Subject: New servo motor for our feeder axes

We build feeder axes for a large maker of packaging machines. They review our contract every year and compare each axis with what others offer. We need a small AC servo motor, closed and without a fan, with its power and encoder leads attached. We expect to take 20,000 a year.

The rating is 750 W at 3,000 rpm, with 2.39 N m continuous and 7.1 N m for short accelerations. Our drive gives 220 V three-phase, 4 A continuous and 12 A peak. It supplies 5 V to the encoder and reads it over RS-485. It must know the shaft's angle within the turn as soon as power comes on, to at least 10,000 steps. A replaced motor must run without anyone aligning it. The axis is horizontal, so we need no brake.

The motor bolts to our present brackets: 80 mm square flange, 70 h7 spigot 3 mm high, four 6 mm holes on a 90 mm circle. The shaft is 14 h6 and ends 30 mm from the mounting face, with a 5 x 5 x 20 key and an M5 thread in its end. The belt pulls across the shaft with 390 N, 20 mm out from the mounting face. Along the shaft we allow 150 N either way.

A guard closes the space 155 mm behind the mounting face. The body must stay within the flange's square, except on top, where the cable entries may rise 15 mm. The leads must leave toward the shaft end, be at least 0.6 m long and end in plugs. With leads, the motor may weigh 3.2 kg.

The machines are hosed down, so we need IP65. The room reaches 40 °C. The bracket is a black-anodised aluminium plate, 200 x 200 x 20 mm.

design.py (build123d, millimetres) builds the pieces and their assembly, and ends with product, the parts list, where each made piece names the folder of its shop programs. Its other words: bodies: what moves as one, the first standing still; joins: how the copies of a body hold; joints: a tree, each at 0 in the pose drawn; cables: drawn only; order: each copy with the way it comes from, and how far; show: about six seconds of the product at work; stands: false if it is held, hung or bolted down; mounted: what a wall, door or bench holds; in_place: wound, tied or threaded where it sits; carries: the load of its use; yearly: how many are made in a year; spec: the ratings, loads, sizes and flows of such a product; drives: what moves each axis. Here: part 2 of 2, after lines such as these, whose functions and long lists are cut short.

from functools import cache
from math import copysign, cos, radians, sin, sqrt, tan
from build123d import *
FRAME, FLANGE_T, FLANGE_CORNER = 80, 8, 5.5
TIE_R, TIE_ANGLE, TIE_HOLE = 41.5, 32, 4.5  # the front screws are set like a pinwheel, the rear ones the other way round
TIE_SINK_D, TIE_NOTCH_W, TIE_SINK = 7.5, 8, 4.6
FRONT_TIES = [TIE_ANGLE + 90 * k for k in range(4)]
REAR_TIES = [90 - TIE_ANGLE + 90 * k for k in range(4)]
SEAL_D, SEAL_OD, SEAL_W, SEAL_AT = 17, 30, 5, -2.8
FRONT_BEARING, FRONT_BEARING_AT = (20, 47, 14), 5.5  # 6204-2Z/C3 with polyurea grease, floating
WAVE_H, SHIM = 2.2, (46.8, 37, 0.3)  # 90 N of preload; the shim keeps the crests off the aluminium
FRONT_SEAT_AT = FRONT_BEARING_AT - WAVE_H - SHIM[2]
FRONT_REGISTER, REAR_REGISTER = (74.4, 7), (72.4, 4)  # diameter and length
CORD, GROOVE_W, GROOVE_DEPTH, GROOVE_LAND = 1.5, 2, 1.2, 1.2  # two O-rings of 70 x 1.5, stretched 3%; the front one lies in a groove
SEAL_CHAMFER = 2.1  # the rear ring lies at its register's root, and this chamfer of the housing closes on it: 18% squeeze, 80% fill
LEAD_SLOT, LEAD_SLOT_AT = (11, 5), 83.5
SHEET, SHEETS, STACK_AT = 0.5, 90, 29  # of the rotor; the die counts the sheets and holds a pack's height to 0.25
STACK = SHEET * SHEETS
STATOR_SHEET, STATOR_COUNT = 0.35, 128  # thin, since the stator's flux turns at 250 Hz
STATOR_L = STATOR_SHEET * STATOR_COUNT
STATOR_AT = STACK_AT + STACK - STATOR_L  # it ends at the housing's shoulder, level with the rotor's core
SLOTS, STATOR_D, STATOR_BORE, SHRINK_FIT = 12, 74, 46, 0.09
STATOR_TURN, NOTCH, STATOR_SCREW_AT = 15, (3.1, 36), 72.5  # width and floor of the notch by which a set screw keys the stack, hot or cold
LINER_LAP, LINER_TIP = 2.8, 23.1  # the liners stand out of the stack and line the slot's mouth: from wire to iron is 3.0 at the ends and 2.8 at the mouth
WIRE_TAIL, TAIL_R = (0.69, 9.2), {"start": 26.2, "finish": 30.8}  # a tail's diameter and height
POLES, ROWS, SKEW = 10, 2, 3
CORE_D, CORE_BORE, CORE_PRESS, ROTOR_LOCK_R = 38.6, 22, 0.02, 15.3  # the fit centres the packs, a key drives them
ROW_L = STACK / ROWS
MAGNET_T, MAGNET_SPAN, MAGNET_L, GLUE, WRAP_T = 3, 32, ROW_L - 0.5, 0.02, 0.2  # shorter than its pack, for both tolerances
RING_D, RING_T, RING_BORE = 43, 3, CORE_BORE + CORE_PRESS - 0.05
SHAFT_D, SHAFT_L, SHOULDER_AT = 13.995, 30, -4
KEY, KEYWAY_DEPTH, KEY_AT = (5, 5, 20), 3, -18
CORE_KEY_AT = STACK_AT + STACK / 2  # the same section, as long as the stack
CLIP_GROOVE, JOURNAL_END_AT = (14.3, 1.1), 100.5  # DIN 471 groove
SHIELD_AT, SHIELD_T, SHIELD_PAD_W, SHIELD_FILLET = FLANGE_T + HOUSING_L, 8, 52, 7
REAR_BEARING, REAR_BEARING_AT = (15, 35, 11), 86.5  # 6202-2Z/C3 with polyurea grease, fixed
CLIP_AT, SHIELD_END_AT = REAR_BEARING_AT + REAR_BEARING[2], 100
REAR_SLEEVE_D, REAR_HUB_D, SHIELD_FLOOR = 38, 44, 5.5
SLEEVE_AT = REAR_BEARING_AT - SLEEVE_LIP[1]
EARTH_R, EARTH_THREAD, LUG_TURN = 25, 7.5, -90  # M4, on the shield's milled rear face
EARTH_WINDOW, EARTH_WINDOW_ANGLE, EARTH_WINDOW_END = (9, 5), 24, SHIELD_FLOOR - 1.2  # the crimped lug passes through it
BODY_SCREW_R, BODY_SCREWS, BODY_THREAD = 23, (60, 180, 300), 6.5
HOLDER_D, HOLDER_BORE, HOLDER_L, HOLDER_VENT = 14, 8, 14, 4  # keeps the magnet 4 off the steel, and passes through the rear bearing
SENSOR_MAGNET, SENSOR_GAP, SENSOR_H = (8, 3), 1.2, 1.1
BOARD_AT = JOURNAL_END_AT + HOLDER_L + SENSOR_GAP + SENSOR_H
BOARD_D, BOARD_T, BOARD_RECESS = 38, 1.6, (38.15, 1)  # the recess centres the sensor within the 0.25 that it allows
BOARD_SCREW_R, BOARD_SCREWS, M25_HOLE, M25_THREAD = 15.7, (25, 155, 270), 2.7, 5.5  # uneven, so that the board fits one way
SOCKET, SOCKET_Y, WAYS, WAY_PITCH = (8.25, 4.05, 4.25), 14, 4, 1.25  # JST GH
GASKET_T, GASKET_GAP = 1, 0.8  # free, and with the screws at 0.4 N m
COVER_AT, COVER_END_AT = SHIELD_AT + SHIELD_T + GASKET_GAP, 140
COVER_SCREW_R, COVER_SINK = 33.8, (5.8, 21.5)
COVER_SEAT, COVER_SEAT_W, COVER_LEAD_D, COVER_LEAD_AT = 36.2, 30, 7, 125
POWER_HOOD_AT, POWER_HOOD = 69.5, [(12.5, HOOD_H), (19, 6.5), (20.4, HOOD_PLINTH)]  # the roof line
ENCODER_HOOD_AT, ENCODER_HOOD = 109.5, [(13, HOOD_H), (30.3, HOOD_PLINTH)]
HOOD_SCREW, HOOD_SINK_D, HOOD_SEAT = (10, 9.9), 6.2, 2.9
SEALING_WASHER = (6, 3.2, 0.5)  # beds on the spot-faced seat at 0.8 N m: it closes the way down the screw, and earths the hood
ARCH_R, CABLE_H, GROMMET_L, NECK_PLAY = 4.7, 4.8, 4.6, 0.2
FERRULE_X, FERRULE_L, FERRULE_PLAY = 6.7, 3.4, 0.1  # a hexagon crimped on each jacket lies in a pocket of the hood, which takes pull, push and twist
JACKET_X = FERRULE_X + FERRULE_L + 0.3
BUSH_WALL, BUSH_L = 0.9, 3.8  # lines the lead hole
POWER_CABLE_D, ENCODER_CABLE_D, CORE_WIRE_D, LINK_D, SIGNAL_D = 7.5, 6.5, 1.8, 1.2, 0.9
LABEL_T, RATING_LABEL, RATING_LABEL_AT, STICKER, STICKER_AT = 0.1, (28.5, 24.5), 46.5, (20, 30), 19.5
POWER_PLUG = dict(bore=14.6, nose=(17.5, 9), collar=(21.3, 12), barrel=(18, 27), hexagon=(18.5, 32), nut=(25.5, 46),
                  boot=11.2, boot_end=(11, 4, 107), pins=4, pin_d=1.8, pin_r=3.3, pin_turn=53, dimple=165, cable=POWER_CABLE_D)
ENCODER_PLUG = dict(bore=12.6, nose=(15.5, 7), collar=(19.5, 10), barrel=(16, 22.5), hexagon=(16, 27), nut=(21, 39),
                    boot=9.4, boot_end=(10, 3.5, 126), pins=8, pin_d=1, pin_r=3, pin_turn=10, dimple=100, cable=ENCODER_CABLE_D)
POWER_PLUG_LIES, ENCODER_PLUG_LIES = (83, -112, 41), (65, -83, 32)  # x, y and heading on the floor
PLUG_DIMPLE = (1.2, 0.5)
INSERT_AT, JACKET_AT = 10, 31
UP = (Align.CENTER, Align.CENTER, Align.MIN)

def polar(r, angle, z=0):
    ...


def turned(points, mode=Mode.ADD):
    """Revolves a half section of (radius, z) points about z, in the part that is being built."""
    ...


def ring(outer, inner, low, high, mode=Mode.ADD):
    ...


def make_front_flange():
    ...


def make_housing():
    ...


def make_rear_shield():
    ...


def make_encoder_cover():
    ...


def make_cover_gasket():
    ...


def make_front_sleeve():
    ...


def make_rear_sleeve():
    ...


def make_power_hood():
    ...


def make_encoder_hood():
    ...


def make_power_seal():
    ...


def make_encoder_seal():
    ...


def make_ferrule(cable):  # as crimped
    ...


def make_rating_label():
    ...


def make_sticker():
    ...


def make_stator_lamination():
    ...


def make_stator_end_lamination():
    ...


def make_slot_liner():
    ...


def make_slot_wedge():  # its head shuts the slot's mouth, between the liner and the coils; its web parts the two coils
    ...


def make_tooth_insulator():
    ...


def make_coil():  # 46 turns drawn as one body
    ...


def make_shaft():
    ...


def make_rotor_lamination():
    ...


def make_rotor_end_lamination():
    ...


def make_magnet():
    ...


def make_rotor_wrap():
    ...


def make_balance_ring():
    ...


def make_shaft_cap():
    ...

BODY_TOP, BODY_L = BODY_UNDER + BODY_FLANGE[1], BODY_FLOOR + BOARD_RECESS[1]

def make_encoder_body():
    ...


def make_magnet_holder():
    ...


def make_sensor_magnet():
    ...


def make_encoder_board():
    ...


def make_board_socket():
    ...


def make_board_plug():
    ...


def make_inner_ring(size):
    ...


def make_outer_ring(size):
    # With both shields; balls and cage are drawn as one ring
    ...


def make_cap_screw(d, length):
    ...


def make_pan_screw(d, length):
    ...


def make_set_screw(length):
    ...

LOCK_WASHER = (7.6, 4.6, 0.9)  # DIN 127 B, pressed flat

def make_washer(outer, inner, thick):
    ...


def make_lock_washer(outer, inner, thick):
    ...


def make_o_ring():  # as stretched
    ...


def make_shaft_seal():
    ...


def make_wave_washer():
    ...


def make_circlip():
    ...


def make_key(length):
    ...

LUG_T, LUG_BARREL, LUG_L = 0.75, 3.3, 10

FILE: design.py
def make_earth_lug():
    with BuildPart() as lug:
        with BuildSketch():
            Circle(3.6)
            Rectangle(5.8, 2.8, align=(Align.MIN, Align.CENTER))
            Circle(2.15, mode=Mode.SUBTRACT)
        extrude(amount=LUG_T)
        with BuildSketch(Plane.YZ.offset(5.2)):
            with Locations((0, LUG_BARREL / 2)):
                Circle(LUG_BARREL / 2)
                Circle(CORE_WIRE_D / 2, mode=Mode.SUBTRACT)
        extrude(amount=LUG_L - 5.2)
    return lug.part


def make_plug_shell(plug):
    (nose, a), (collar, b), (barrel, c), (flats, d), bore = plug["nose"], plug["collar"], plug["barrel"], plug["hexagon"], plug["bore"] / 2
    with BuildPart() as shell:
        turned([(0, 0), (nose / 2 - 0.4, 0), (nose / 2, 0.4), (nose / 2, a - 3), (nose / 2 - 0.4, a - 3), (nose / 2 - 0.4, a - 2), (nose / 2 + 0.5, a - 2), (nose / 2 + 0.5, a),
                (collar / 2 - 0.5, a), (collar / 2, a + 0.5), (collar / 2, b - 0.5), (collar / 2 - 0.5, b), (barrel / 2, b), (barrel / 2, c), (bore + 0.6, c), (bore + 0.6, d + 6), (0, d + 6)])
        with BuildSketch(Plane.XY.offset(c)):
            RegularPolygon(flats / 2 + 0.05, 6, major_radius=False, rotation=10)
        extrude(amount=d - c)
        Cylinder(bore, d + 6, align=UP, mode=Mode.SUBTRACT)
        with Locations(Location(polar(bore, 75), (0, 0, 75))):
            Box(1.2, 1.6, 5, align=UP, mode=Mode.SUBTRACT)  # keyway
        with Locations(Plane(polar(nose / 2 - PLUG_DIMPLE[1], plug["dimple"], a / 2 - 1), z_dir=polar(1, plug["dimple"]))):
            Cylinder(PLUG_DIMPLE[0] / 2, 1, align=UP, mode=Mode.SUBTRACT)
    return shell.part


def plug_pins(plug):
    return [polar(plug["pin_r"], plug["pin_turn"] + 360 * k / plug["pins"], 2) for k in range(plug["pins"])]


def make_plug_insert(plug):
    with BuildPart() as insert:
        ring(plug["bore"], 0, INSERT_AT, INSERT_AT + 8)
        with BuildSketch(Plane.XY.offset(5.2)):
            Circle(plug["bore"] / 2)
            Circle(plug["bore"] / 2 - 0.5, mode=Mode.SUBTRACT)
        extrude(amount=INSERT_AT - 5.2)
        with Locations(*plug_pins(plug)):
            Cylinder(plug["pin_d"] / 2, 2 * INSERT_AT, align=UP, mode=Mode.SUBTRACT)
    return insert.part


def make_plug_pin(plug):
    with BuildPart() as pin:
        Cylinder(plug["pin_d"] / 2, 2 * INSERT_AT, align=UP)
        fillet(pin.edges().group_by(Axis.Z)[0], 0.4 * plug["pin_d"])
    return pin.part


def make_plug_nut(plug):
    (outer, end), start, thread = plug["nut"], plug["hexagon"][1], plug["bore"] / 2 + 0.6
    with BuildPart() as nut:
        turned([(thread, start), (outer / 2 - 1.1, start), (outer / 2 - 1.1, start - 1), (outer / 2 - 0.4, start - 1), (outer / 2, start - 0.4), (outer / 2, end - 3.5),
                (outer / 2 - 2.5, end), (plug["cable"] / 2 + 0.1, end), (plug["cable"] / 2 + 0.1, start + 6), (thread, start + 6)])
        with Locations((0, 0, start - 1)):
            with PolarLocations(outer / 2 + 0.4, 6, 5):
                Cylinder(0.7, end - start, align=UP, mode=Mode.SUBTRACT)  # grip flutes
    return nut.part


def boot_path(plug):
    return Edge.make_tangent_arc((0, 0, plug["nut"][1]), (0, 0, 1), plug["boot_end"])


def make_plug_boot(plug):
    path, r = boot_path(plug), plug["boot"] / 2
    with BuildPart() as boot:
        with BuildSketch(Plane.XY.offset(plug["nut"][1])):
            Circle(r)
            Circle(plug["cable"] / 2 + 0.1, mode=Mode.SUBTRACT)
        sweep(path=path)
        with BuildPart(mode=Mode.PRIVATE) as bead:
            ring(plug["boot"] + 2.4, plug["cable"] + 0.8, -3, 0.5)
            fillet(bead.edges().filter_by(GeomType.CIRCLE).sort_by(SortBy.RADIUS)[-2:], 1)
        add(Plane(path @ 1, z_dir=path % 1) * bead.part)
    return boot.part


def make_plug_ring():
    with BuildPart() as band:
        ring(ENCODER_PLUG["collar"][0] - 0.8, ENCODER_PLUG["barrel"][0], ENCODER_PLUG["collar"][1], ENCODER_PLUG["collar"][1] + 2.2)
        fillet(band.edges().group_by(Axis.Z)[-1].sort_by(SortBy.RADIUS)[-1], 0.6)
    return band.part


BUNDLE_R, STRAP = 4, (2.5, 1)  # the three turns that the tie holds lie on this circle; the strap's width and thickness


def make_cable_tie():
    inner = ENCODER_CABLE_D / 2 + 0.1
    with BuildPart() as tie:
        with BuildSketch():
            for r, mode in ((inner + STRAP[1], Mode.ADD), (inner, Mode.SUBTRACT)):
                add(Face(Wire.make_polygon([polar(BUNDLE_R, 120 * k) for k in range(3)]).offset_2d(r)), mode=mode)
        extrude(amount=STRAP[0] / 2, both=True)
        with Locations((-BUNDLE_R / 2 - inner - 2.3, 0, 0)):
            Box(3.6, 5, 4.7)  # head
    return tie.part


# ---------------------------------------------------------------- places
AXIS_H = FRAME / 2


def at(station, angle=0, r=0, flip=False):
    """A place on the motor's axis, or r from it; the piece's z points to the rear (to the front, if flipped)."""
    return Pos(station, 0, AXIS_H) * Plane.YZ.location * Rot(0, 0, angle) * Pos(r, 0, 0) * Rot(180 * flip, 0, 0)


def spot(station, angle, r):
    return at(station, angle, r).position


def on_floor(plug, lies):
    heading = polar(1, lies[2])
    return Plane((lies[0], lies[1], plug["nut"][0] / 2), x_dir=polar(1, lies[2] + 90), z_dir=heading).location


def in_pack(row, z, angle=0):
    """A place in one of the rotor's packs, z from where they meet; the front pack is turned over about the key."""
    return at(CORE_KEY_AT, 180 * (not row), flip=not row) * Pos(0, 0, z) * Rot(0, 0, angle)


MAGNET_PLACES = [in_pack(row, (ROW_L - MAGNET_L) / 2, SKEW / 2 + k * 360 / POLES) for row in range(ROWS) for k in range(POLES)]
SLOT_PLACES = [at(STATOR_AT - LINER_LAP, STATOR_TURN + k * 360 / SLOTS) for k in range(SLOTS)]
TEETH = [STATOR_TURN + (k + 0.5) * 360 / SLOTS for k in range(SLOTS)]
HOOD_SCREW_PLACES = [Pos(HOOD_SCREW[0], side * HOOD_SCREW[1], HOOD_SEAT) for side in (-1, 1)]
POWER_HOOD_PLACE, ENCODER_HOOD_PLACE = Pos(POWER_HOOD_AT, 0, FRAME), Pos(ENCODER_HOOD_AT, 0, AXIS_H + COVER_SEAT)
POWER_PLUG_PLACE, ENCODER_PLUG_PLACE = on_floor(POWER_PLUG, POWER_PLUG_LIES), on_floor(ENCODER_PLUG, ENCODER_PLUG_LIES)
LUG_PLACE = at(SHIELD_END_AT, 0, EARTH_R) * Rot(0, 0, LUG_TURN)
SOCKET_PLACE = at(BOARD_AT + BOARD_T) * Pos(0, SOCKET_Y, 0)

# ---------------------------------------------------------------- cables
# Both leads lie coiled as they are shipped; just outside the hoods they bend at about 2.5 diameters.
POWER_ROUTE = [(48.5, 10, 88), (43.5, 27, 91), (54.5, 50.5, 88.5), (87.5, 60, 68), (115, 57, 42), (142, 57.5, 23), (182, 46.5, 17), (212, 21, 11.5),
               (232.5, 7.5, 17.5), (253, 6, 38.5), (257, 22, 57.5), (245.5, 42, 63.5), (225.5, 53.5, 55.5), (203.5, 49.5, 40.5), (188, 36, 23.5), (188.5, 17.5, 10),
               (202.5, 2, 4), (229, -5.5, 11), (244.5, -4, 32.5), (241.5, 5.5, 54), (224.5, 17, 63.5), (203, 23.5, 58.5), (186, 20.5, 44), (168.5, -5.5, 27.5)]
BUNDLE_PLACE = Plane((199, 66, 48), x_dir=(0.6, -0.65, 0.5), z_dir=(0.5, -0.15, -0.8)).location
TIED = [(BUNDLE_PLACE * Pos(polar(BUNDLE_R, a))).position for a in (120, 240, 0)]
ENCODER_ROUTE = [(88, 5.5, 95), (88.5, 18.5, 110), (124.5, 47.5, 104), (158, 55.5, 78.5), TIED[0], (196, 58.5, 22), (169, 44.5, 4.5), (131.5, 60.5, 17),
                 (125.5, 68.5, 42), (137.5, 69, 62), (158.5, 71, 69.5), (189.5, 74.5, 56), TIED[1], (199, 57, 11), (160, 55.5, 6), (142, 62.5, 14),
                 (132, 82.5, 34), (143.5, 92, 51.5), (162.5, 89.5, 62), (180, 81, 67.5), (197, 67, 58.5), TIED[2], (191, 39, 5.5)]
REAR, FRONT, TOP, BOTTOM = (1, 0, 0), (-1, 0, 0), (0, 0, 1), (0, 0, -1)


def smooth(points, first, last):
    """Each point with the direction in which the cable runs through it."""
    p = [Vector(v) for v in points]
    ways = [((b - a).normalized() * (c - b).length + (c - b).normalized() * (b - a).length).normalized() for a, b, c in zip(p, p[1:], p[2:])]
    return list(zip(p, [Vector(first), *ways, Vector(last)]))


def cable(d, finish, way):
    return {"d": d, "finish": finish, "through": [["frame", list(Vector(p)), list(Vector(v).normalized())] for p, v in way]}


def jacket(hood_place, route, plug, plug_place):
    """From the ferrule in the hood, round its coils, through the boot into the plug's shell."""
    inside, mouth = [(hood_place * Pos(x, 0, CABLE_H)).position for x in (JACKET_X, 0)]
    boot = plug_place * boot_path(plug)
    end = (plug_place * Pos(0, 0, JACKET_AT)).position
    return [(inside, FRONT), *smooth([mouth, *route, boot @ 1], FRONT, -(boot % 1)), *[(boot @ t, -(boot % t)) for t in (0.5, 0)], (end, -(boot % 0))]


def plug_cores(plug, plug_place, d, finishes):
    """Each core from the jacket's end to its pin."""
    way = -Plane(plug_place).z_dir
    return [cable(d, finish, [((plug_place * Pos(0.45 * x, 0.45 * y, JACKET_AT)).position, way), ((plug_place * Pos(x, y, z + 2 * INSERT_AT)).position, way)])
            for (x, y, z), finish in zip(plug_pins(plug), finishes)]


def round_head(station, angle, r, turn):
    """A point on the winding head, with the way round it."""
    return spot(station, angle, r), (0, -turn * sin(radians(angle)), turn * cos(radians(angle)))


TAIL_AT, CORES_AT = STACK_AT + STACK + WIRE_TAIL[1], LEAD_SLOT_AT + 0.4
SLACK_AT, SLACK_R, EARTH_LOOP_AT = 132, 20, 115


def link(first, second, rise):
    """Winding wire in glass-fibre sleeving, bent once from one coil's tail over the head to another's, and varnished in place."""
    (a, ra), (b, rb) = [(TEETH[k], TAIL_R[end]) for k, end in (first, second)]
    turn, steps = (1 if b > a else -1), round(abs(b - a) / 30)
    over = [round_head(TAIL_AT + rise, a + turn * (15 + 30 * k), ra + (rb - ra) * (k + 0.5) / steps, turn) for k in range(steps)]
    return cable(LINK_D, "#e6dcb8 plastic", [(spot(TAIL_AT, a, ra), REAR), *over, (spot(TAIL_AT, b, rb), FRONT)])


def power_core(y, finish, rest):
    """One core of the power lead, through the ferrule in its jacket, and down through the housing."""
    sheathed = [((POWER_HOOD_AT + x, 0.85 * y, FRAME + CABLE_H + 0.5), REAR) for x in (GROMMET_L / 2, JACKET_X)]
    return cable(CORE_WIRE_D, finish, [*sheathed, ((CORES_AT, y, FRAME - 2), BOTTOM), *rest])


def phase_lead(y, finish, tooth, end):
    """Round the winding head between the two rows of tails, or straight down to the tooth under the slot."""
    goal, turn, lane = TEETH[tooth], -copysign(1, y), sum(TAIL_R.values()) / 2
    if goal == 90:
        return power_core(y, finish, [(spot(TAIL_AT + 0.6, goal, TAIL_R[end]), BOTTOM)])
    return power_core(y, finish, [round_head(CORES_AT + 0.1, 90 + turn * 30, lane, turn), round_head(TAIL_AT + 0.3, goal, TAIL_R[end], turn)])


def earth_core(y, finish):
    """The longest core: through the window in the rear shield, which it earths, and in a loop of slack to its lug."""
    mouth, end = [(LUG_PLACE * Pos(x, 0, LUG_BARREL / 2)).position for x in (LUG_L, LUG_L - 4)]
    window = [(spot(station, EARTH_WINDOW_ANGLE, EARTH_R), REAR) for station in (SHIELD_AT + SHIELD_FLOOR - 1, SHIELD_END_AT + 4)]
    loop = [round_head(EARTH_LOOP_AT, -8, EARTH_R + 1, -1), (mouth + (6, 0, -5.5), FRONT)]
    return power_core(y, finish, [round_head(CORES_AT + 2.5, 65, 30, -1), *window, *loop, (mouth, end - mouth), (end, end - mouth)])


def signal_core(k, finish):
    """One core of the encoder lead: down through the cover, round a loop of slack that lets the cover come off, and into the board's plug."""
    way, across, row = k - (WAYS - 1) / 2, (0.5 - k // 2) * 1.1, (0.5 - k % 2) * 1.1
    seat, end = AXIS_H + COVER_SEAT, (SOCKET_PLACE * Pos(way * WAY_PITCH, 6.7 - SOCKET[1] / 2, SOCKET[2] / 2)).position
    down = [((x, across, seat + CABLE_H + row), REAR) for x in (ENCODER_HOOD_AT + JACKET_X, COVER_LEAD_AT - 4 + row)] + [((COVER_LEAD_AT + row, across, seat + z), BOTTOM) for z in (0, -BUSH_L)]
    loop = [((COVER_LEAD_AT + 3, across + 5, seat - 10 + row), (2, 3, -2)), *[round_head(SLACK_AT, a, SLACK_R - way, -1) for a in (15, -40, -95, -150)]]
    over = [((SLACK_AT, end.Y - 4, end.Z - 4), (0, 1, 2)), (((SLACK_AT + end.X) / 2 - 1, end.Y, end.Z + 4.2), FRONT), (end, BOTTOM)]
    return cable(SIGNAL_D, finish, [*down, *loop, *over])


if __name__ == "__main__":
    stator_lamination, rotor_lamination, rotor_end, magnet = make_stator_lamination(), make_rotor_lamination(), make_rotor_end_lamination(), make_magnet()
    slot_liner, slot_wedge, insulator, coil, balance_ring = make_slot_liner(), make_slot_wedge(), make_tooth_insulator(), make_coil(), make_balance_ring()
    front_screw, rear_screw, cover_screw, lock_washer = make_cap_screw(4, 12), make_cap_screw(4, 16), make_cap_screw(3, 25), make_lock_washer(*LOCK_WASHER)
    hood_screw, body_screw, board_screw = make_pan_screw(3, 8), make_cap_screw(3, 10), make_pan_screw(2.5, 6)
    sealing_washer, hood_seats = make_washer(*SEALING_WASHER), [hood_place * seat for hood_place in (POWER_HOOD_PLACE, ENCODER_HOOD_PLACE) for seat in HOOD_SCREW_PLACES]
    power_pin, encoder_pin = make_plug_pin(POWER_PLUG), make_plug_pin(ENCODER_PLUG)
    assembly = Compound(children=[
        at(0) * make_front_flange(),  # Front flange-1
        at(FLANGE_T) * make_housing(),  # Housing-1
        at(SHIELD_AT) * make_rear_shield(),  # Rear shield-1
        at(COVER_AT) * make_encoder_cover(),  # Encoder cover-1
        at(COVER_AT - (GASKET_T + GASKET_GAP) / 2) * make_cover_gasket(),  # Cover gasket-1
        at(FRONT_SEAT_AT) * make_front_sleeve(),  # Front sleeve-1
        at(SLEEVE_AT) * make_rear_sleeve(),  # Rear sleeve-1
        at(FLANGE_T + FRONT_REGISTER[1] - GROOVE_LAND - GROOVE_W / 2) * make_o_ring(),  # Front O-ring-1
        at(SHIELD_AT - SEAL_CHAMFER * (1 - sqrt(0.5))) * make_o_ring(),  # Rear O-ring-1
        at(SEAL_AT) * make_shaft_seal(),  # Shaft seal-1
        at(FRONT_SEAT_AT) * make_washer(*SHIM),  # Shim-1
        at(FRONT_BEARING_AT - WAVE_H) * make_wave_washer(),  # Wave washer-1
        at(FRONT_BEARING_AT) * make_outer_ring(FRONT_BEARING),  # Front bearing outer ring-1
        at(FRONT_BEARING_AT) * make_inner_ring(FRONT_BEARING),  # Front bearing inner ring-1
        at(REAR_BEARING_AT) * make_outer_ring(REAR_BEARING),  # Rear bearing outer ring-1
        at(REAR_BEARING_AT) * make_inner_ring(REAR_BEARING),  # Rear bearing inner ring-1
        *[at(TIE_SINK, a, TIE_R, True) * front_screw for a in FRONT_TIES],  # Front screw
        *[at(SHIELD_AT + SHIELD_T, a, TIE_R) * lock_washer for a in REAR_TIES],  # Lock washer
        *[at(SHIELD_AT + SHIELD_T + LOCK_WASHER[2], a, TIE_R) * rear_screw for a in REAR_TIES],  # Rear screw
        *[at(COVER_END_AT - COVER_SINK[1], 45 + 90 * k, COVER_SCREW_R) * cover_screw for k in range(4)],  # Cover screw
        LUG_PLACE * make_earth_lug(),  # Earth lug-1
        LUG_PLACE * Pos(0, 0, LUG_T) * lock_washer,  # Earth washer-1
        LUG_PLACE * Pos(0, 0, LUG_T + LOCK_WASHER[2]) * make_pan_screw(4, 8),  # Earth screw-1
        *[at(STATOR_AT + k * STATOR_SHEET, STATOR_TURN) * stator_lamination for k in range(STATOR_COUNT - 1)],  # Stator lamination
        at(STATOR_AT + STATOR_L - STATOR_SHEET, STATOR_TURN) * make_stator_end_lamination(),  # Stator end lamination-1
        at(STATOR_SCREW_AT, 90, FRAME / 2) * Rot(0, 90, 0) * make_set_screw(FRAME / 2 - NOTCH[1]),  # Stator screw-1
        *[place * slot_liner for place in SLOT_PLACES],  # Slot liner
        *[place * slot_wedge for place in SLOT_PLACES],  # Slot wedge
        *[at(STATOR_AT + end * STATOR_L, a, flip=not end) * insulator for end in (0, 1) for a in TEETH],  # Tooth insulator
        *[at(STATOR_AT + STATOR_L / 2, a) * coil for a in TEETH],  # Coil
        at(0) * make_shaft(),  # Shaft-1
        *[in_pack(row, k * SHEET) * rotor_lamination for row in range(ROWS) for k in range(SHEETS // ROWS - 1)],  # Rotor lamination
        *[in_pack(row, ROW_L - SHEET) * rotor_end for row in range(ROWS)],  # Rotor end lamination
        *[place * magnet for place in MAGNET_PLACES],  # Magnet
        at(STACK_AT) * make_rotor_wrap(),  # Rotor wrap-1
        *[at(station, flip=True) * balance_ring for station in (STACK_AT, STACK_AT + STACK + RING_T)],  # Balance ring
        at(CLIP_AT) * make_circlip(),  # Circlip-1
        Pos(KEY_AT, 0, AXIS_H + SHAFT_D / 2 - KEYWAY_DEPTH) * make_key(KEY[2]),  # Key-1
        Pos(CORE_KEY_AT, 0, AXIS_H + CORE_BORE / 2 - KEYWAY_DEPTH) * make_key(STACK),  # Core key-1
        at(-SHAFT_L) * make_shaft_cap(),  # Shaft cap-1
        at(JOURNAL_END_AT) * make_magnet_holder(),  # Magnet holder-1
        at(JOURNAL_END_AT + HOLDER_L - SENSOR_MAGNET[1]) * make_sensor_magnet(),  # Sensor magnet-1
        at(CLIP_AT) * make_encoder_body(),  # Encoder body-1
        *[at(CLIP_AT + BODY_TOP, a, BODY_SCREW_R) * body_screw for a in BODY_SCREWS],  # Body screw
        at(BOARD_AT) * make_encoder_board(),  # Encoder board-1
        SOCKET_PLACE * make_board_socket(),  # Board socket-1
        SOCKET_PLACE * make_board_plug(),  # Board plug-1
        *[at(BOARD_AT + BOARD_T, a, BOARD_SCREW_R) * board_screw for a in BOARD_SCREWS],  # Board screw
        POWER_HOOD_PLACE * make_power_seal(),  # Power seal-1
        POWER_HOOD_PLACE * Pos(FERRULE_X, 0, CABLE_H) * make_ferrule(POWER_CABLE_D),  # Power ferrule-1
        POWER_HOOD_PLACE * make_power_hood(),  # Power hood-1
        ENCODER_HOOD_PLACE * make_encoder_seal(),  # Encoder seal-1
        ENCODER_HOOD_PLACE * Pos(FERRULE_X, 0, CABLE_H) * make_ferrule(ENCODER_CABLE_D),  # Encoder ferrule-1
        ENCODER_HOOD_PLACE * make_encoder_hood(),  # Encoder hood-1
        *[seat * sealing_washer for seat in hood_seats],  # Sealing washer
        *[seat * Pos(0, 0, SEALING_WASHER[2]) * hood_screw for seat in hood_seats],  # Hood screw
        Pos(RATING_LABEL_AT, 0, FRAME) * make_rating_label(),  # Rating label-1
        Pos(STICKER_AT, 0, FRAME) * make_sticker(),  # Sticker-1
        POWER_PLUG_PLACE * make_plug_shell(POWER_PLUG),  # Power plug shell-1
        POWER_PLUG_PLACE * make_plug_insert(POWER_PLUG),  # Power plug insert-1
        *[POWER_PLUG_PLACE * Pos(place) * power_pin for place in plug_pins(POWER_PLUG)],  # Power plug pin
        POWER_PLUG_PLACE * make_plug_nut(POWER_PLUG),  # Power plug nut-1
        POWER_PLUG_PLACE * make_plug_boot(POWER_PLUG),  # Power plug boot-1
        ENCODER_PLUG_PLACE * make_plug_shell(ENCODER_PLUG),  # Encoder plug shell-1
        ENCODER_PLUG_PLACE * make_plug_insert(ENCODER_PLUG),  # Encoder plug insert-1
        *[ENCODER_PLUG_PLACE * Pos(place) * encoder_pin for place in plug_pins(ENCODER_PLUG)],  # Encoder plug pin
        ENCODER_PLUG_PLACE * make_plug_ring(),  # Encoder plug ring-1
        ENCODER_PLUG_PLACE * make_plug_nut(ENCODER_PLUG),  # Encoder plug nut-1
        ENCODER_PLUG_PLACE * make_plug_boot(ENCODER_PLUG),  # Encoder plug boot-1
        BUNDLE_PLACE * make_cable_tie(),  # Cable tie-1
    ])


def copies(name, count, first=1):
    return [f"{name}-{k}" for k in range(first, first + count)]


def made(folder, material, finish, **more):
    return {"folder": folder, "material": material, "finish": finish, **more}


def unit(name, material, finish, grams, **more):
    return {"bought": name, "material": material, "finish": finish, "grams": grams, **more}


def put(names, way=None, travel=0):
    return {"put": [names] if isinstance(names, str) else names, **({"from": way, "travel": travel} if way else {})}


def both_rings(name):
    return [f"{name} outer ring-1", f"{name} inner ring-1"]


def pack(name, sheets, way):
    """The die presses each sheet onto the last, and gives out the finished pack."""
    return {"group": name, "steps": [put(sheets[0]), *[put(sheet, way, 10) for sheet in sheets[1:]]]}


POWER_PLUG_NAME = "round cable plug 20 mm, 4 pins, 500 V, 20 A, IP67, with boot"
ENCODER_PLUG_NAME = "round cable plug 16 mm, 8 pins, 125 V, 3 A, IP67, screened, with boot"
POWER_PLUG_PARTS = [f"Power plug {part}-1" for part in ("shell", "insert", "nut", "boot")] + copies("Power plug pin", POWER_PLUG["pins"])
ENCODER_PLUG_PARTS = [f"Encoder plug {part}-1" for part in ("shell", "insert", "ring", "nut", "boot")] + copies("Encoder plug pin", ENCODER_PLUG["pins"])
STATOR_SHEETS, MAGNETS = [*copies("Stator lamination", STATOR_COUNT - 1), "Stator end lamination-1"], copies("Magnet", POLES * ROWS)
ROTOR_PACKS = [[*copies("Rotor lamination", SHEETS // ROWS - 1, row * (SHEETS // ROWS - 1) + 1), f"Rotor end lamination-{row + 1}"] for row in range(ROWS)]
ROTOR_SHEETS = [sheet for sheets in ROTOR_PACKS for sheet in sheets]
LINERS, WEDGES, INSULATORS, COILS = copies("Slot liner", SLOTS), copies("Slot wedge", SLOTS), copies("Tooth insulator", 2 * SLOTS), copies("Coil", SLOTS)
POWER_CORES = [f"{colour} plastic" for colour in ("#9cc22c", "red", "white", "blue")]  # earth, U, V and W
SIGNAL_CORES = [f"{colour} plastic" for colour in ("red", "black", "blue", "white")]  # 5 V, 0 V and the data pair

product = {
    "name": "AC servo motor, 80 mm frame, 750 W",
    "yearly": 20000,
    "pieces": {
        "Front flange": made("front_flange", "aluminium A380", "aluminium", inside="black paint"),  # painted black all over but for its turned faces
        "Housing": made("housing", "aluminium 6063-T6", "black paint"),
        "Rear shield": made("rear_shield", "aluminium A380", "black paint"),
        "Encoder cover": made("encoder_cover", "aluminium A380", "black paint"),
        "Cover gasket": made("cover_gasket", "rubber NBR", "black rubber"),
        "Front sleeve": made("front_sleeve", "steel C45", "steel"),
        "Rear sleeve": made("rear_sleeve", "steel C45", "steel"),
        "Stator lamination": made("stator_lamination", "electrical steel M270-35A", "steel"),
        "Stator end lamination": made("stator_end_lamination", "electrical steel M270-35A", "steel"),
        "Slot liner": made("slot_liner", "PET", "white plastic", flexible=True),
        "Slot wedge": made("slot_wedge", "PA6-GF30 V0", "white plastic"),
        "Tooth insulator": made("tooth_insulator", "PA6-GF30 V0", "white plastic"),
        "Shaft": made("shaft", "steel C45", "steel"),
        "Rotor lamination": made("rotor_lamination", "electrical steel M400-50A", "steel"),
        "Rotor end lamination": made("rotor_end_lamination", "electrical steel M400-50A", "steel"),
        "Balance ring": made("balance_ring", "brass C360", "brass"),
        "Shaft cap": made("shaft_cap", "TPE", "#dcc63c plastic"),
        "Encoder body": made("encoder_body", "aluminium 6061-T6", "aluminium"),
        "Magnet holder": made("magnet_holder", "brass C360", "brass"),
        "Encoder board": made("encoder_board", "FR4", "green"),
        "Power hood": made("power_hood", "aluminium A380", "black paint"),
        "Encoder hood": made("encoder_hood", "aluminium A380", "black paint"),
        "Power seal": made("power_seal", "rubber NBR", "black rubber"),
        "Encoder seal": made("encoder_seal", "rubber NBR", "black rubber"),
        "Rating label": made("rating_label", "PET", "white plastic"),
        "Sticker": made("sticker", "PET", "#cfcfd2 plastic"),
        "Coil": unit("enamelled copper wire 0.63, class F, 46 turns", "copper", "copper", 16.5),
        "Magnet": unit("neodymium arc magnet N42SH, R22.3 x 3 x 22, 32 degrees", "neodymium", "nickel", 5.7),
        "Rotor wrap": unit("glass-fibre banding tape 0.2, resin-bonded", "glass fibre", "#d8cf9a plastic", 2.4),
        "Sensor magnet": unit("disc magnet 8 x 3, neodymium N35SH, magnetised across", "neodymium", "nickel", 1.1),
        "Board socket": unit("JST GH socket SM04B, 4 ways, 1 A", "PA9T", "white plastic", 0.2),
        "Board plug": unit("JST GH plug GHR-04V, 4 ways, 1 A, latching", "PBT", "white plastic", 0.1),
        # Both bearings are ordered shielded, with C3 clearance and polyurea grease; they are listed by their sizes
        "Front bearing outer ring": {"bought": "BEARING 6204"},
        "Front bearing inner ring": {"bought": "BEARING 6204"},
        "Rear bearing outer ring": {"bought": "BEARING 6202"},
        "Rear bearing inner ring": {"bought": "BEARING 6202"},
        "Front O-ring": {"bought": "ORING 70x1.5"},
        "Rear O-ring": {"bought": "ORING 70x1.5"},
        "Shaft seal": unit("rotary shaft seal 17 x 30 x 5, type AS, fkm", "rubber", "#2b2222 rubber", 5.5),
        "Wave washer": unit("wave spring washer for bearing 6204, 46.6 x 39.2 x 0.6, 90 N", "spring steel", "bright steel", 2.4, flexible=True),
        "Circlip": unit("shaft circlip DIN 471 15 x 1, groove 14.3 x 1.1", "spring steel", "blackened spring steel", 0.7),
        "Key": unit("parallel key DIN6885 A 5 x 5 x 20, steel C45", "steel C45", "bright steel", 3.7),
        "Core key": unit("parallel key DIN6885 A 5 x 5 x 45, steel C45", "steel C45", "bright steel", 8.6),
        "Shim": unit("shim ring DIN 988 37 x 47 x 0.3", "spring steel", "bright steel", 1.5),
        "Sealing washer": unit("soft aluminium sealing washer M3, 3.2 x 6 x 0.5", "aluminium", "aluminium", 0.03),
        "Power ferrule": unit("crimp ferrule for cable 7.5, brass, 3.4 long", "brass", "nickel", 0.6),
        "Encoder ferrule": unit("crimp ferrule for cable 6.5, brass, 3.4 long", "brass", "nickel", 0.5),
        "Earth washer": unit("spring lock washer M4, DIN 127 B, 4.1 x 7.6 x 0.9", "spring steel", "zinc steel", 0.2),
        "Lock washer": unit("spring lock washer M4, DIN 127 B, 4.1 x 7.6 x 0.9", "spring steel", "blackened steel", 0.2),
        "Earth lug": unit("crimp ring terminal M4, bare, 0.5-1.5 mm2", "copper, tinned", "tin", 0.5),
        # Every screw but the earth screw goes in with thread locker, which no join names
        "Front screw": {"bought": "ISO4762 M4x12", "finish": "blackened steel"},
        "Rear screw": {"bought": "ISO4762 M4x16", "finish": "blackened steel"},
        "Cover screw": {"bought": "ISO4762 M3x25", "finish": "blackened steel"},
        "Hood screw": {"bought": "ISO7045 M3x8", "finish": "blackened steel"},
        "Body screw": {"bought": "ISO4762 M3x10"},
        "Earth screw": {"bought": "ISO7045 M4x8"},
        "Board screw": {"bought": "ISO7045 M2.5x6"},
        "Stator screw": {"bought": "ISO4026 M3x4"},
        "Power plug shell": unit(POWER_PLUG_NAME, "brass", "nickel", 30),
        "Power plug insert": unit(POWER_PLUG_NAME, "PPS", "black plastic", 2.3),
        "Power plug pin": unit(POWER_PLUG_NAME, "brass", "gold", 0.4),
        "Power plug nut": unit(POWER_PLUG_NAME, "PA66", "black plastic", 6),
        "Power plug boot": unit(POWER_PLUG_NAME, "rubber", "black rubber", 4),
        "Encoder plug shell": unit(ENCODER_PLUG_NAME, "brass", "nickel", 22),
        "Encoder plug insert": unit(ENCODER_PLUG_NAME, "PPS", "black plastic", 1.7),
        "Encoder plug pin": unit(ENCODER_PLUG_NAME, "brass", "gold", 0.1),
        "Encoder plug ring": unit(ENCODER_PLUG_NAME, "silicone", "#b8242c plastic", 0.2),
        "Encoder plug nut": unit(ENCODER_PLUG_NAME, "PA66", "black plastic", 3.5),
        "Encoder plug boot": unit(ENCODER_PLUG_NAME, "rubber", "black rubber", 3.7),
        "Cable tie": unit("cable tie 2.5 x 100, nylon, 80 N", "pa66", "natural white nylon", 0.3, flexible=True),
    },
    "bodies": {
        "frame": ["Housing-1"],
        "rotor": ["Shaft-1", *ROTOR_SHEETS, *MAGNETS, "Rotor wrap-1", *copies("Balance ring", 2), "Front bearing inner ring-1", "Rear bearing inner ring-1", "Circlip-1",
                  "Key-1", "Core key-1", "Shaft cap-1", "Magnet holder-1", "Sensor magnet-1"],
    },

    "joins": [
        ["Front sleeve-1", "Front flange-1", "press"], ["Rear sleeve-1", "Rear shield-1", "press"], ["Shaft seal-1", "Front flange-1", "press"],
        *[[*pair, "press"] for sheets in (STATOR_SHEETS, *ROTOR_PACKS) for pair in (sheets[:2], sheets[-2:])],
        *[[sheet, "Housing-1", "press"] for sheet in STATOR_SHEETS],  # shrunk in
        *[[name, STATOR_SHEETS[-(k // SLOTS)], "glue"] for k, name in enumerate(INSULATORS)],  # here and in the next two lines the glue is the varnish of the dipped stator
        *[[name, COILS[k % SLOTS], "glue"] for k, name in enumerate(INSULATORS)],
        *[[name, COILS[k % SLOTS], "glue"] for k, name in enumerate(LINERS + WEDGES)],
        *[[name, "Shaft-1", "press"] for name in (*ROTOR_SHEETS, *copies("Balance ring", 2), "Front bearing inner ring-1", "Rear bearing inner ring-1", "Key-1", "Core key-1", "Shaft cap-1", "Magnet holder-1")],
        *[[name, ROTOR_PACKS[k // POLES][n], "glue"] for k, name in enumerate(MAGNETS) for n in (2, 22, 42)],  # each is glued to all the sheets of its row
        *[[name, "Rotor wrap-1", "glue"] for name in MAGNETS],
        ["Sensor magnet-1", "Magnet holder-1", "glue"], ["Board socket-1", "Encoder board-1", "solder"],
        ["Board plug-1", "Board socket-1", "press"],  # held by its contacts and a latch, which is not drawn
        ["Circlip-1", "Shaft-1", "snap"], ["Rating label-1", "Housing-1", "glue"], ["Sticker-1", "Housing-1", "glue"],
    ],
    "joints": [{"name": "shaft", "type": "hinge", "on": "frame", "moves": "rotor", "at": [0, 0, AXIS_H], "axis": FRONT}],
    "drives": [{"joint": "shaft", "by": ["Coil-1", "Magnet-1"], "rated": 2.39, "peak": 7.1, "speed": 18000, "brake": False}],  # at the rated 3,000 rpm; all coils act on all magnets
    # Supply, from the drive in its own cabinet, which also carries the fuses, the overload protection and the emergency stop (torque off):
    #   220 V three-phase, 3.4 A rated and 10.3 A peak: power plug, orange lead 4 x 0.75 mm2 (cores for 150 C, jacket for 105 C); U, V and W to coils 1, 3 and 5, earth to the plug's shell and to the lug on the rear shield's milled, bare face.
    #   5 V, 0.1 A: encoder plug, green lead of two screened pairs; 5 V, 0 V and an RS-485 pair to the board's socket, over which the drive reads the rotor's absolute angle from power-up on.
    #   Three pins of that plug are spare. The screen, which ends on its fifth pin and its shell, and the earth pin's bond to the power plug's shell are not drawn
    "cables": [
        cable(POWER_CABLE_D, "#f07d28 plastic", jacket(POWER_HOOD_PLACE, POWER_ROUTE, POWER_PLUG, POWER_PLUG_PLACE)),
        cable(ENCODER_CABLE_D, "#1f9e7d plastic", jacket(ENCODER_HOOD_PLACE, ENCODER_ROUTE, ENCODER_PLUG, ENCODER_PLUG_PLACE)),
        *plug_cores(POWER_PLUG, POWER_PLUG_PLACE, CORE_WIRE_D, POWER_CORES), *plug_cores(ENCODER_PLUG, ENCODER_PLUG_PLACE, SIGNAL_D, SIGNAL_CORES),
        earth_core(3, POWER_CORES[0]), phase_lead(1, POWER_CORES[1], 0, "start"), phase_lead(-1, POWER_CORES[2], 2, "finish"), phase_lead(-3, POWER_CORES[3], 4, "start"),
        *[link((k, end), (k + 1, end), 2.2) for k, end in ((0, "finish"), (2, "start"), (4, "finish"), (6, "start"), (8, "finish"), (10, "start"))],
        link((1, "start"), (6, "finish"), 3.4), link((3, "finish"), (8, "start"), 4.6), link((5, "start"), (10, "finish"), 3.4),  # across to the opposite pair
        link((7, "finish"), (9, "start"), 5.8), link((11, "finish"), (9, "start"), 5.8),  # the star point
        *[signal_core(k, finish) for k, finish in enumerate(SIGNAL_CORES)],
    ],
    # Each lead is threaded through its seal and gets its ferrule before they go on. U, V and W are joined before the rear shield closes them in, and the earth core is drawn through it; the order has no step for wires
    "order": [
        put("Housing-1"), pack("stator pack", STATOR_SHEETS, REAR), pack("front pack", ROTOR_PACKS[0], FRONT), pack("rear pack", ROTOR_PACKS[1], REAR),
        {"group": "stator", "steps": [
            put("@stator pack"), put(LINERS, REAR, 55), put(INSULATORS[:SLOTS], FRONT, 10), put(INSULATORS[SLOTS:], REAR, 10), {"put": COILS, "in_place": "wound"}, put(WEDGES, FRONT, 60)]},
        put("@stator", FRONT, 85), put("Stator screw-1", TOP, 10),
        put("Power seal-1", TOP, 15), put("Power ferrule-1", TOP, 15), put("Power hood-1", TOP, 15), put(copies("Sealing washer", 2), TOP, 12), put(copies("Hood screw", 2), TOP, 20),
        # Each shield goes to the grinder with its sleeve pressed in, and is washed, before anything else goes into it
        {"group": "rear end", "steps": [put("Rear shield-1"), put("Rear sleeve-1", REAR, 20), put(both_rings("Rear bearing"), REAR, 20), put("Rear O-ring-1", FRONT, 8)]},
        put("@rear end", REAR, 20), put(copies("Lock washer", 4), REAR, 10), put(copies("Rear screw", 4), REAR, 25),
        put("Earth lug-1", REAR, 12), put("Earth washer-1", REAR, 12), put("Earth screw-1", REAR, 15),
        {"group": "rotor", "steps": [
            put("Shaft-1"), put("Balance ring-1", REAR, 90), put("Core key-1", TOP, 15), put("@front pack", REAR, 85), put("@rear pack", REAR, 60),
            *[put(name, Plane(place).x_dir, 10) for name, place in zip(MAGNETS, MAGNET_PLACES)], put("Balance ring-2", REAR, 40),
            {"put": ["Rotor wrap-1"], "in_place": "wound"}, put("Magnet holder-1", REAR, 15),  # the shaft's drive end stands on the anvil; then the rotor is balanced, with a half key
            put(both_rings("Front bearing"), FRONT, 55)]},  # a tube over the holder backs the shaft at its rear shoulder
        put("@rotor", FRONT, 120), put("Circlip-1", REAR, 25),  # the same tube backs the rear bearing's inner ring
        {"group": "front end", "steps": [put("Front flange-1"), put("Front sleeve-1", REAR, 20), put("Shim-1", REAR, 20), put("Wave washer-1", REAR, 20), put("Front O-ring-1", REAR, 15)]},
        put("@front end", FRONT, 55), put(copies("Front screw", 4), FRONT, 25), put("Shaft seal-1", FRONT, 40),
        put("Sensor magnet-1", REAR, 10), put("Encoder body-1", REAR, 25), put(copies("Body screw", 3), REAR, 30),
        put("Encoder board-1", REAR, 12), put("Board socket-1", REAR, 10), put(copies("Board screw", 3), REAR, 15),  # the socket is soldered with the board's other parts
        {"group": "cover", "steps": [
            put("Encoder cover-1"), put("Encoder seal-1", TOP, 15), put("Encoder ferrule-1", TOP, 15), put("Encoder hood-1", TOP, 15),
            put(copies("Sealing washer", 2, 3), TOP, 12), put(copies("Hood screw", 2, 3), TOP, 20)]},
        put("Cover gasket-1", REAR, 40), put("Board plug-1", TOP, 15), put("@cover", REAR, 45), put(copies("Cover screw", 4), REAR, 50),
        put(POWER_PLUG_PARTS, TOP, 30), put(ENCODER_PLUG_PARTS, BOTTOM, 30), {"put": ["Cable tie-1"], "in_place": "tied"},
        put("Key-1", TOP, 10), put("Shaft cap-1", FRONT, 30), put(["Rating label-1", "Sticker-1"], TOP, 5),
    ],
    "show": [{"move": {"shaft": 90}, "seconds": 0.7}, {"move": {"shaft": 180}, "seconds": 0.7}, {"move": {"shaft": -180}, "seconds": 1.3},
             {"move": {"shaft": 1080}, "seconds": 3.3, "steady": True}],
    "stands": False,
    "mounted": ["Front flange-1"],
    "carries": [{"on": ["Shaft-1"], "newtons": 390}],
    "spec": {"grams": 2860, "volts": 220, "watts": 750, "ip": 65, "mates": [["Front flange-1", "PCD 90"]],
             "loads": [{"joint": "shaft", "newton_metres": 7.1}, {"on": "Shaft-1", "newtons": 150, "way": REAR, "at": [-SHAFT_L, 0, AXIS_H]}]},
}
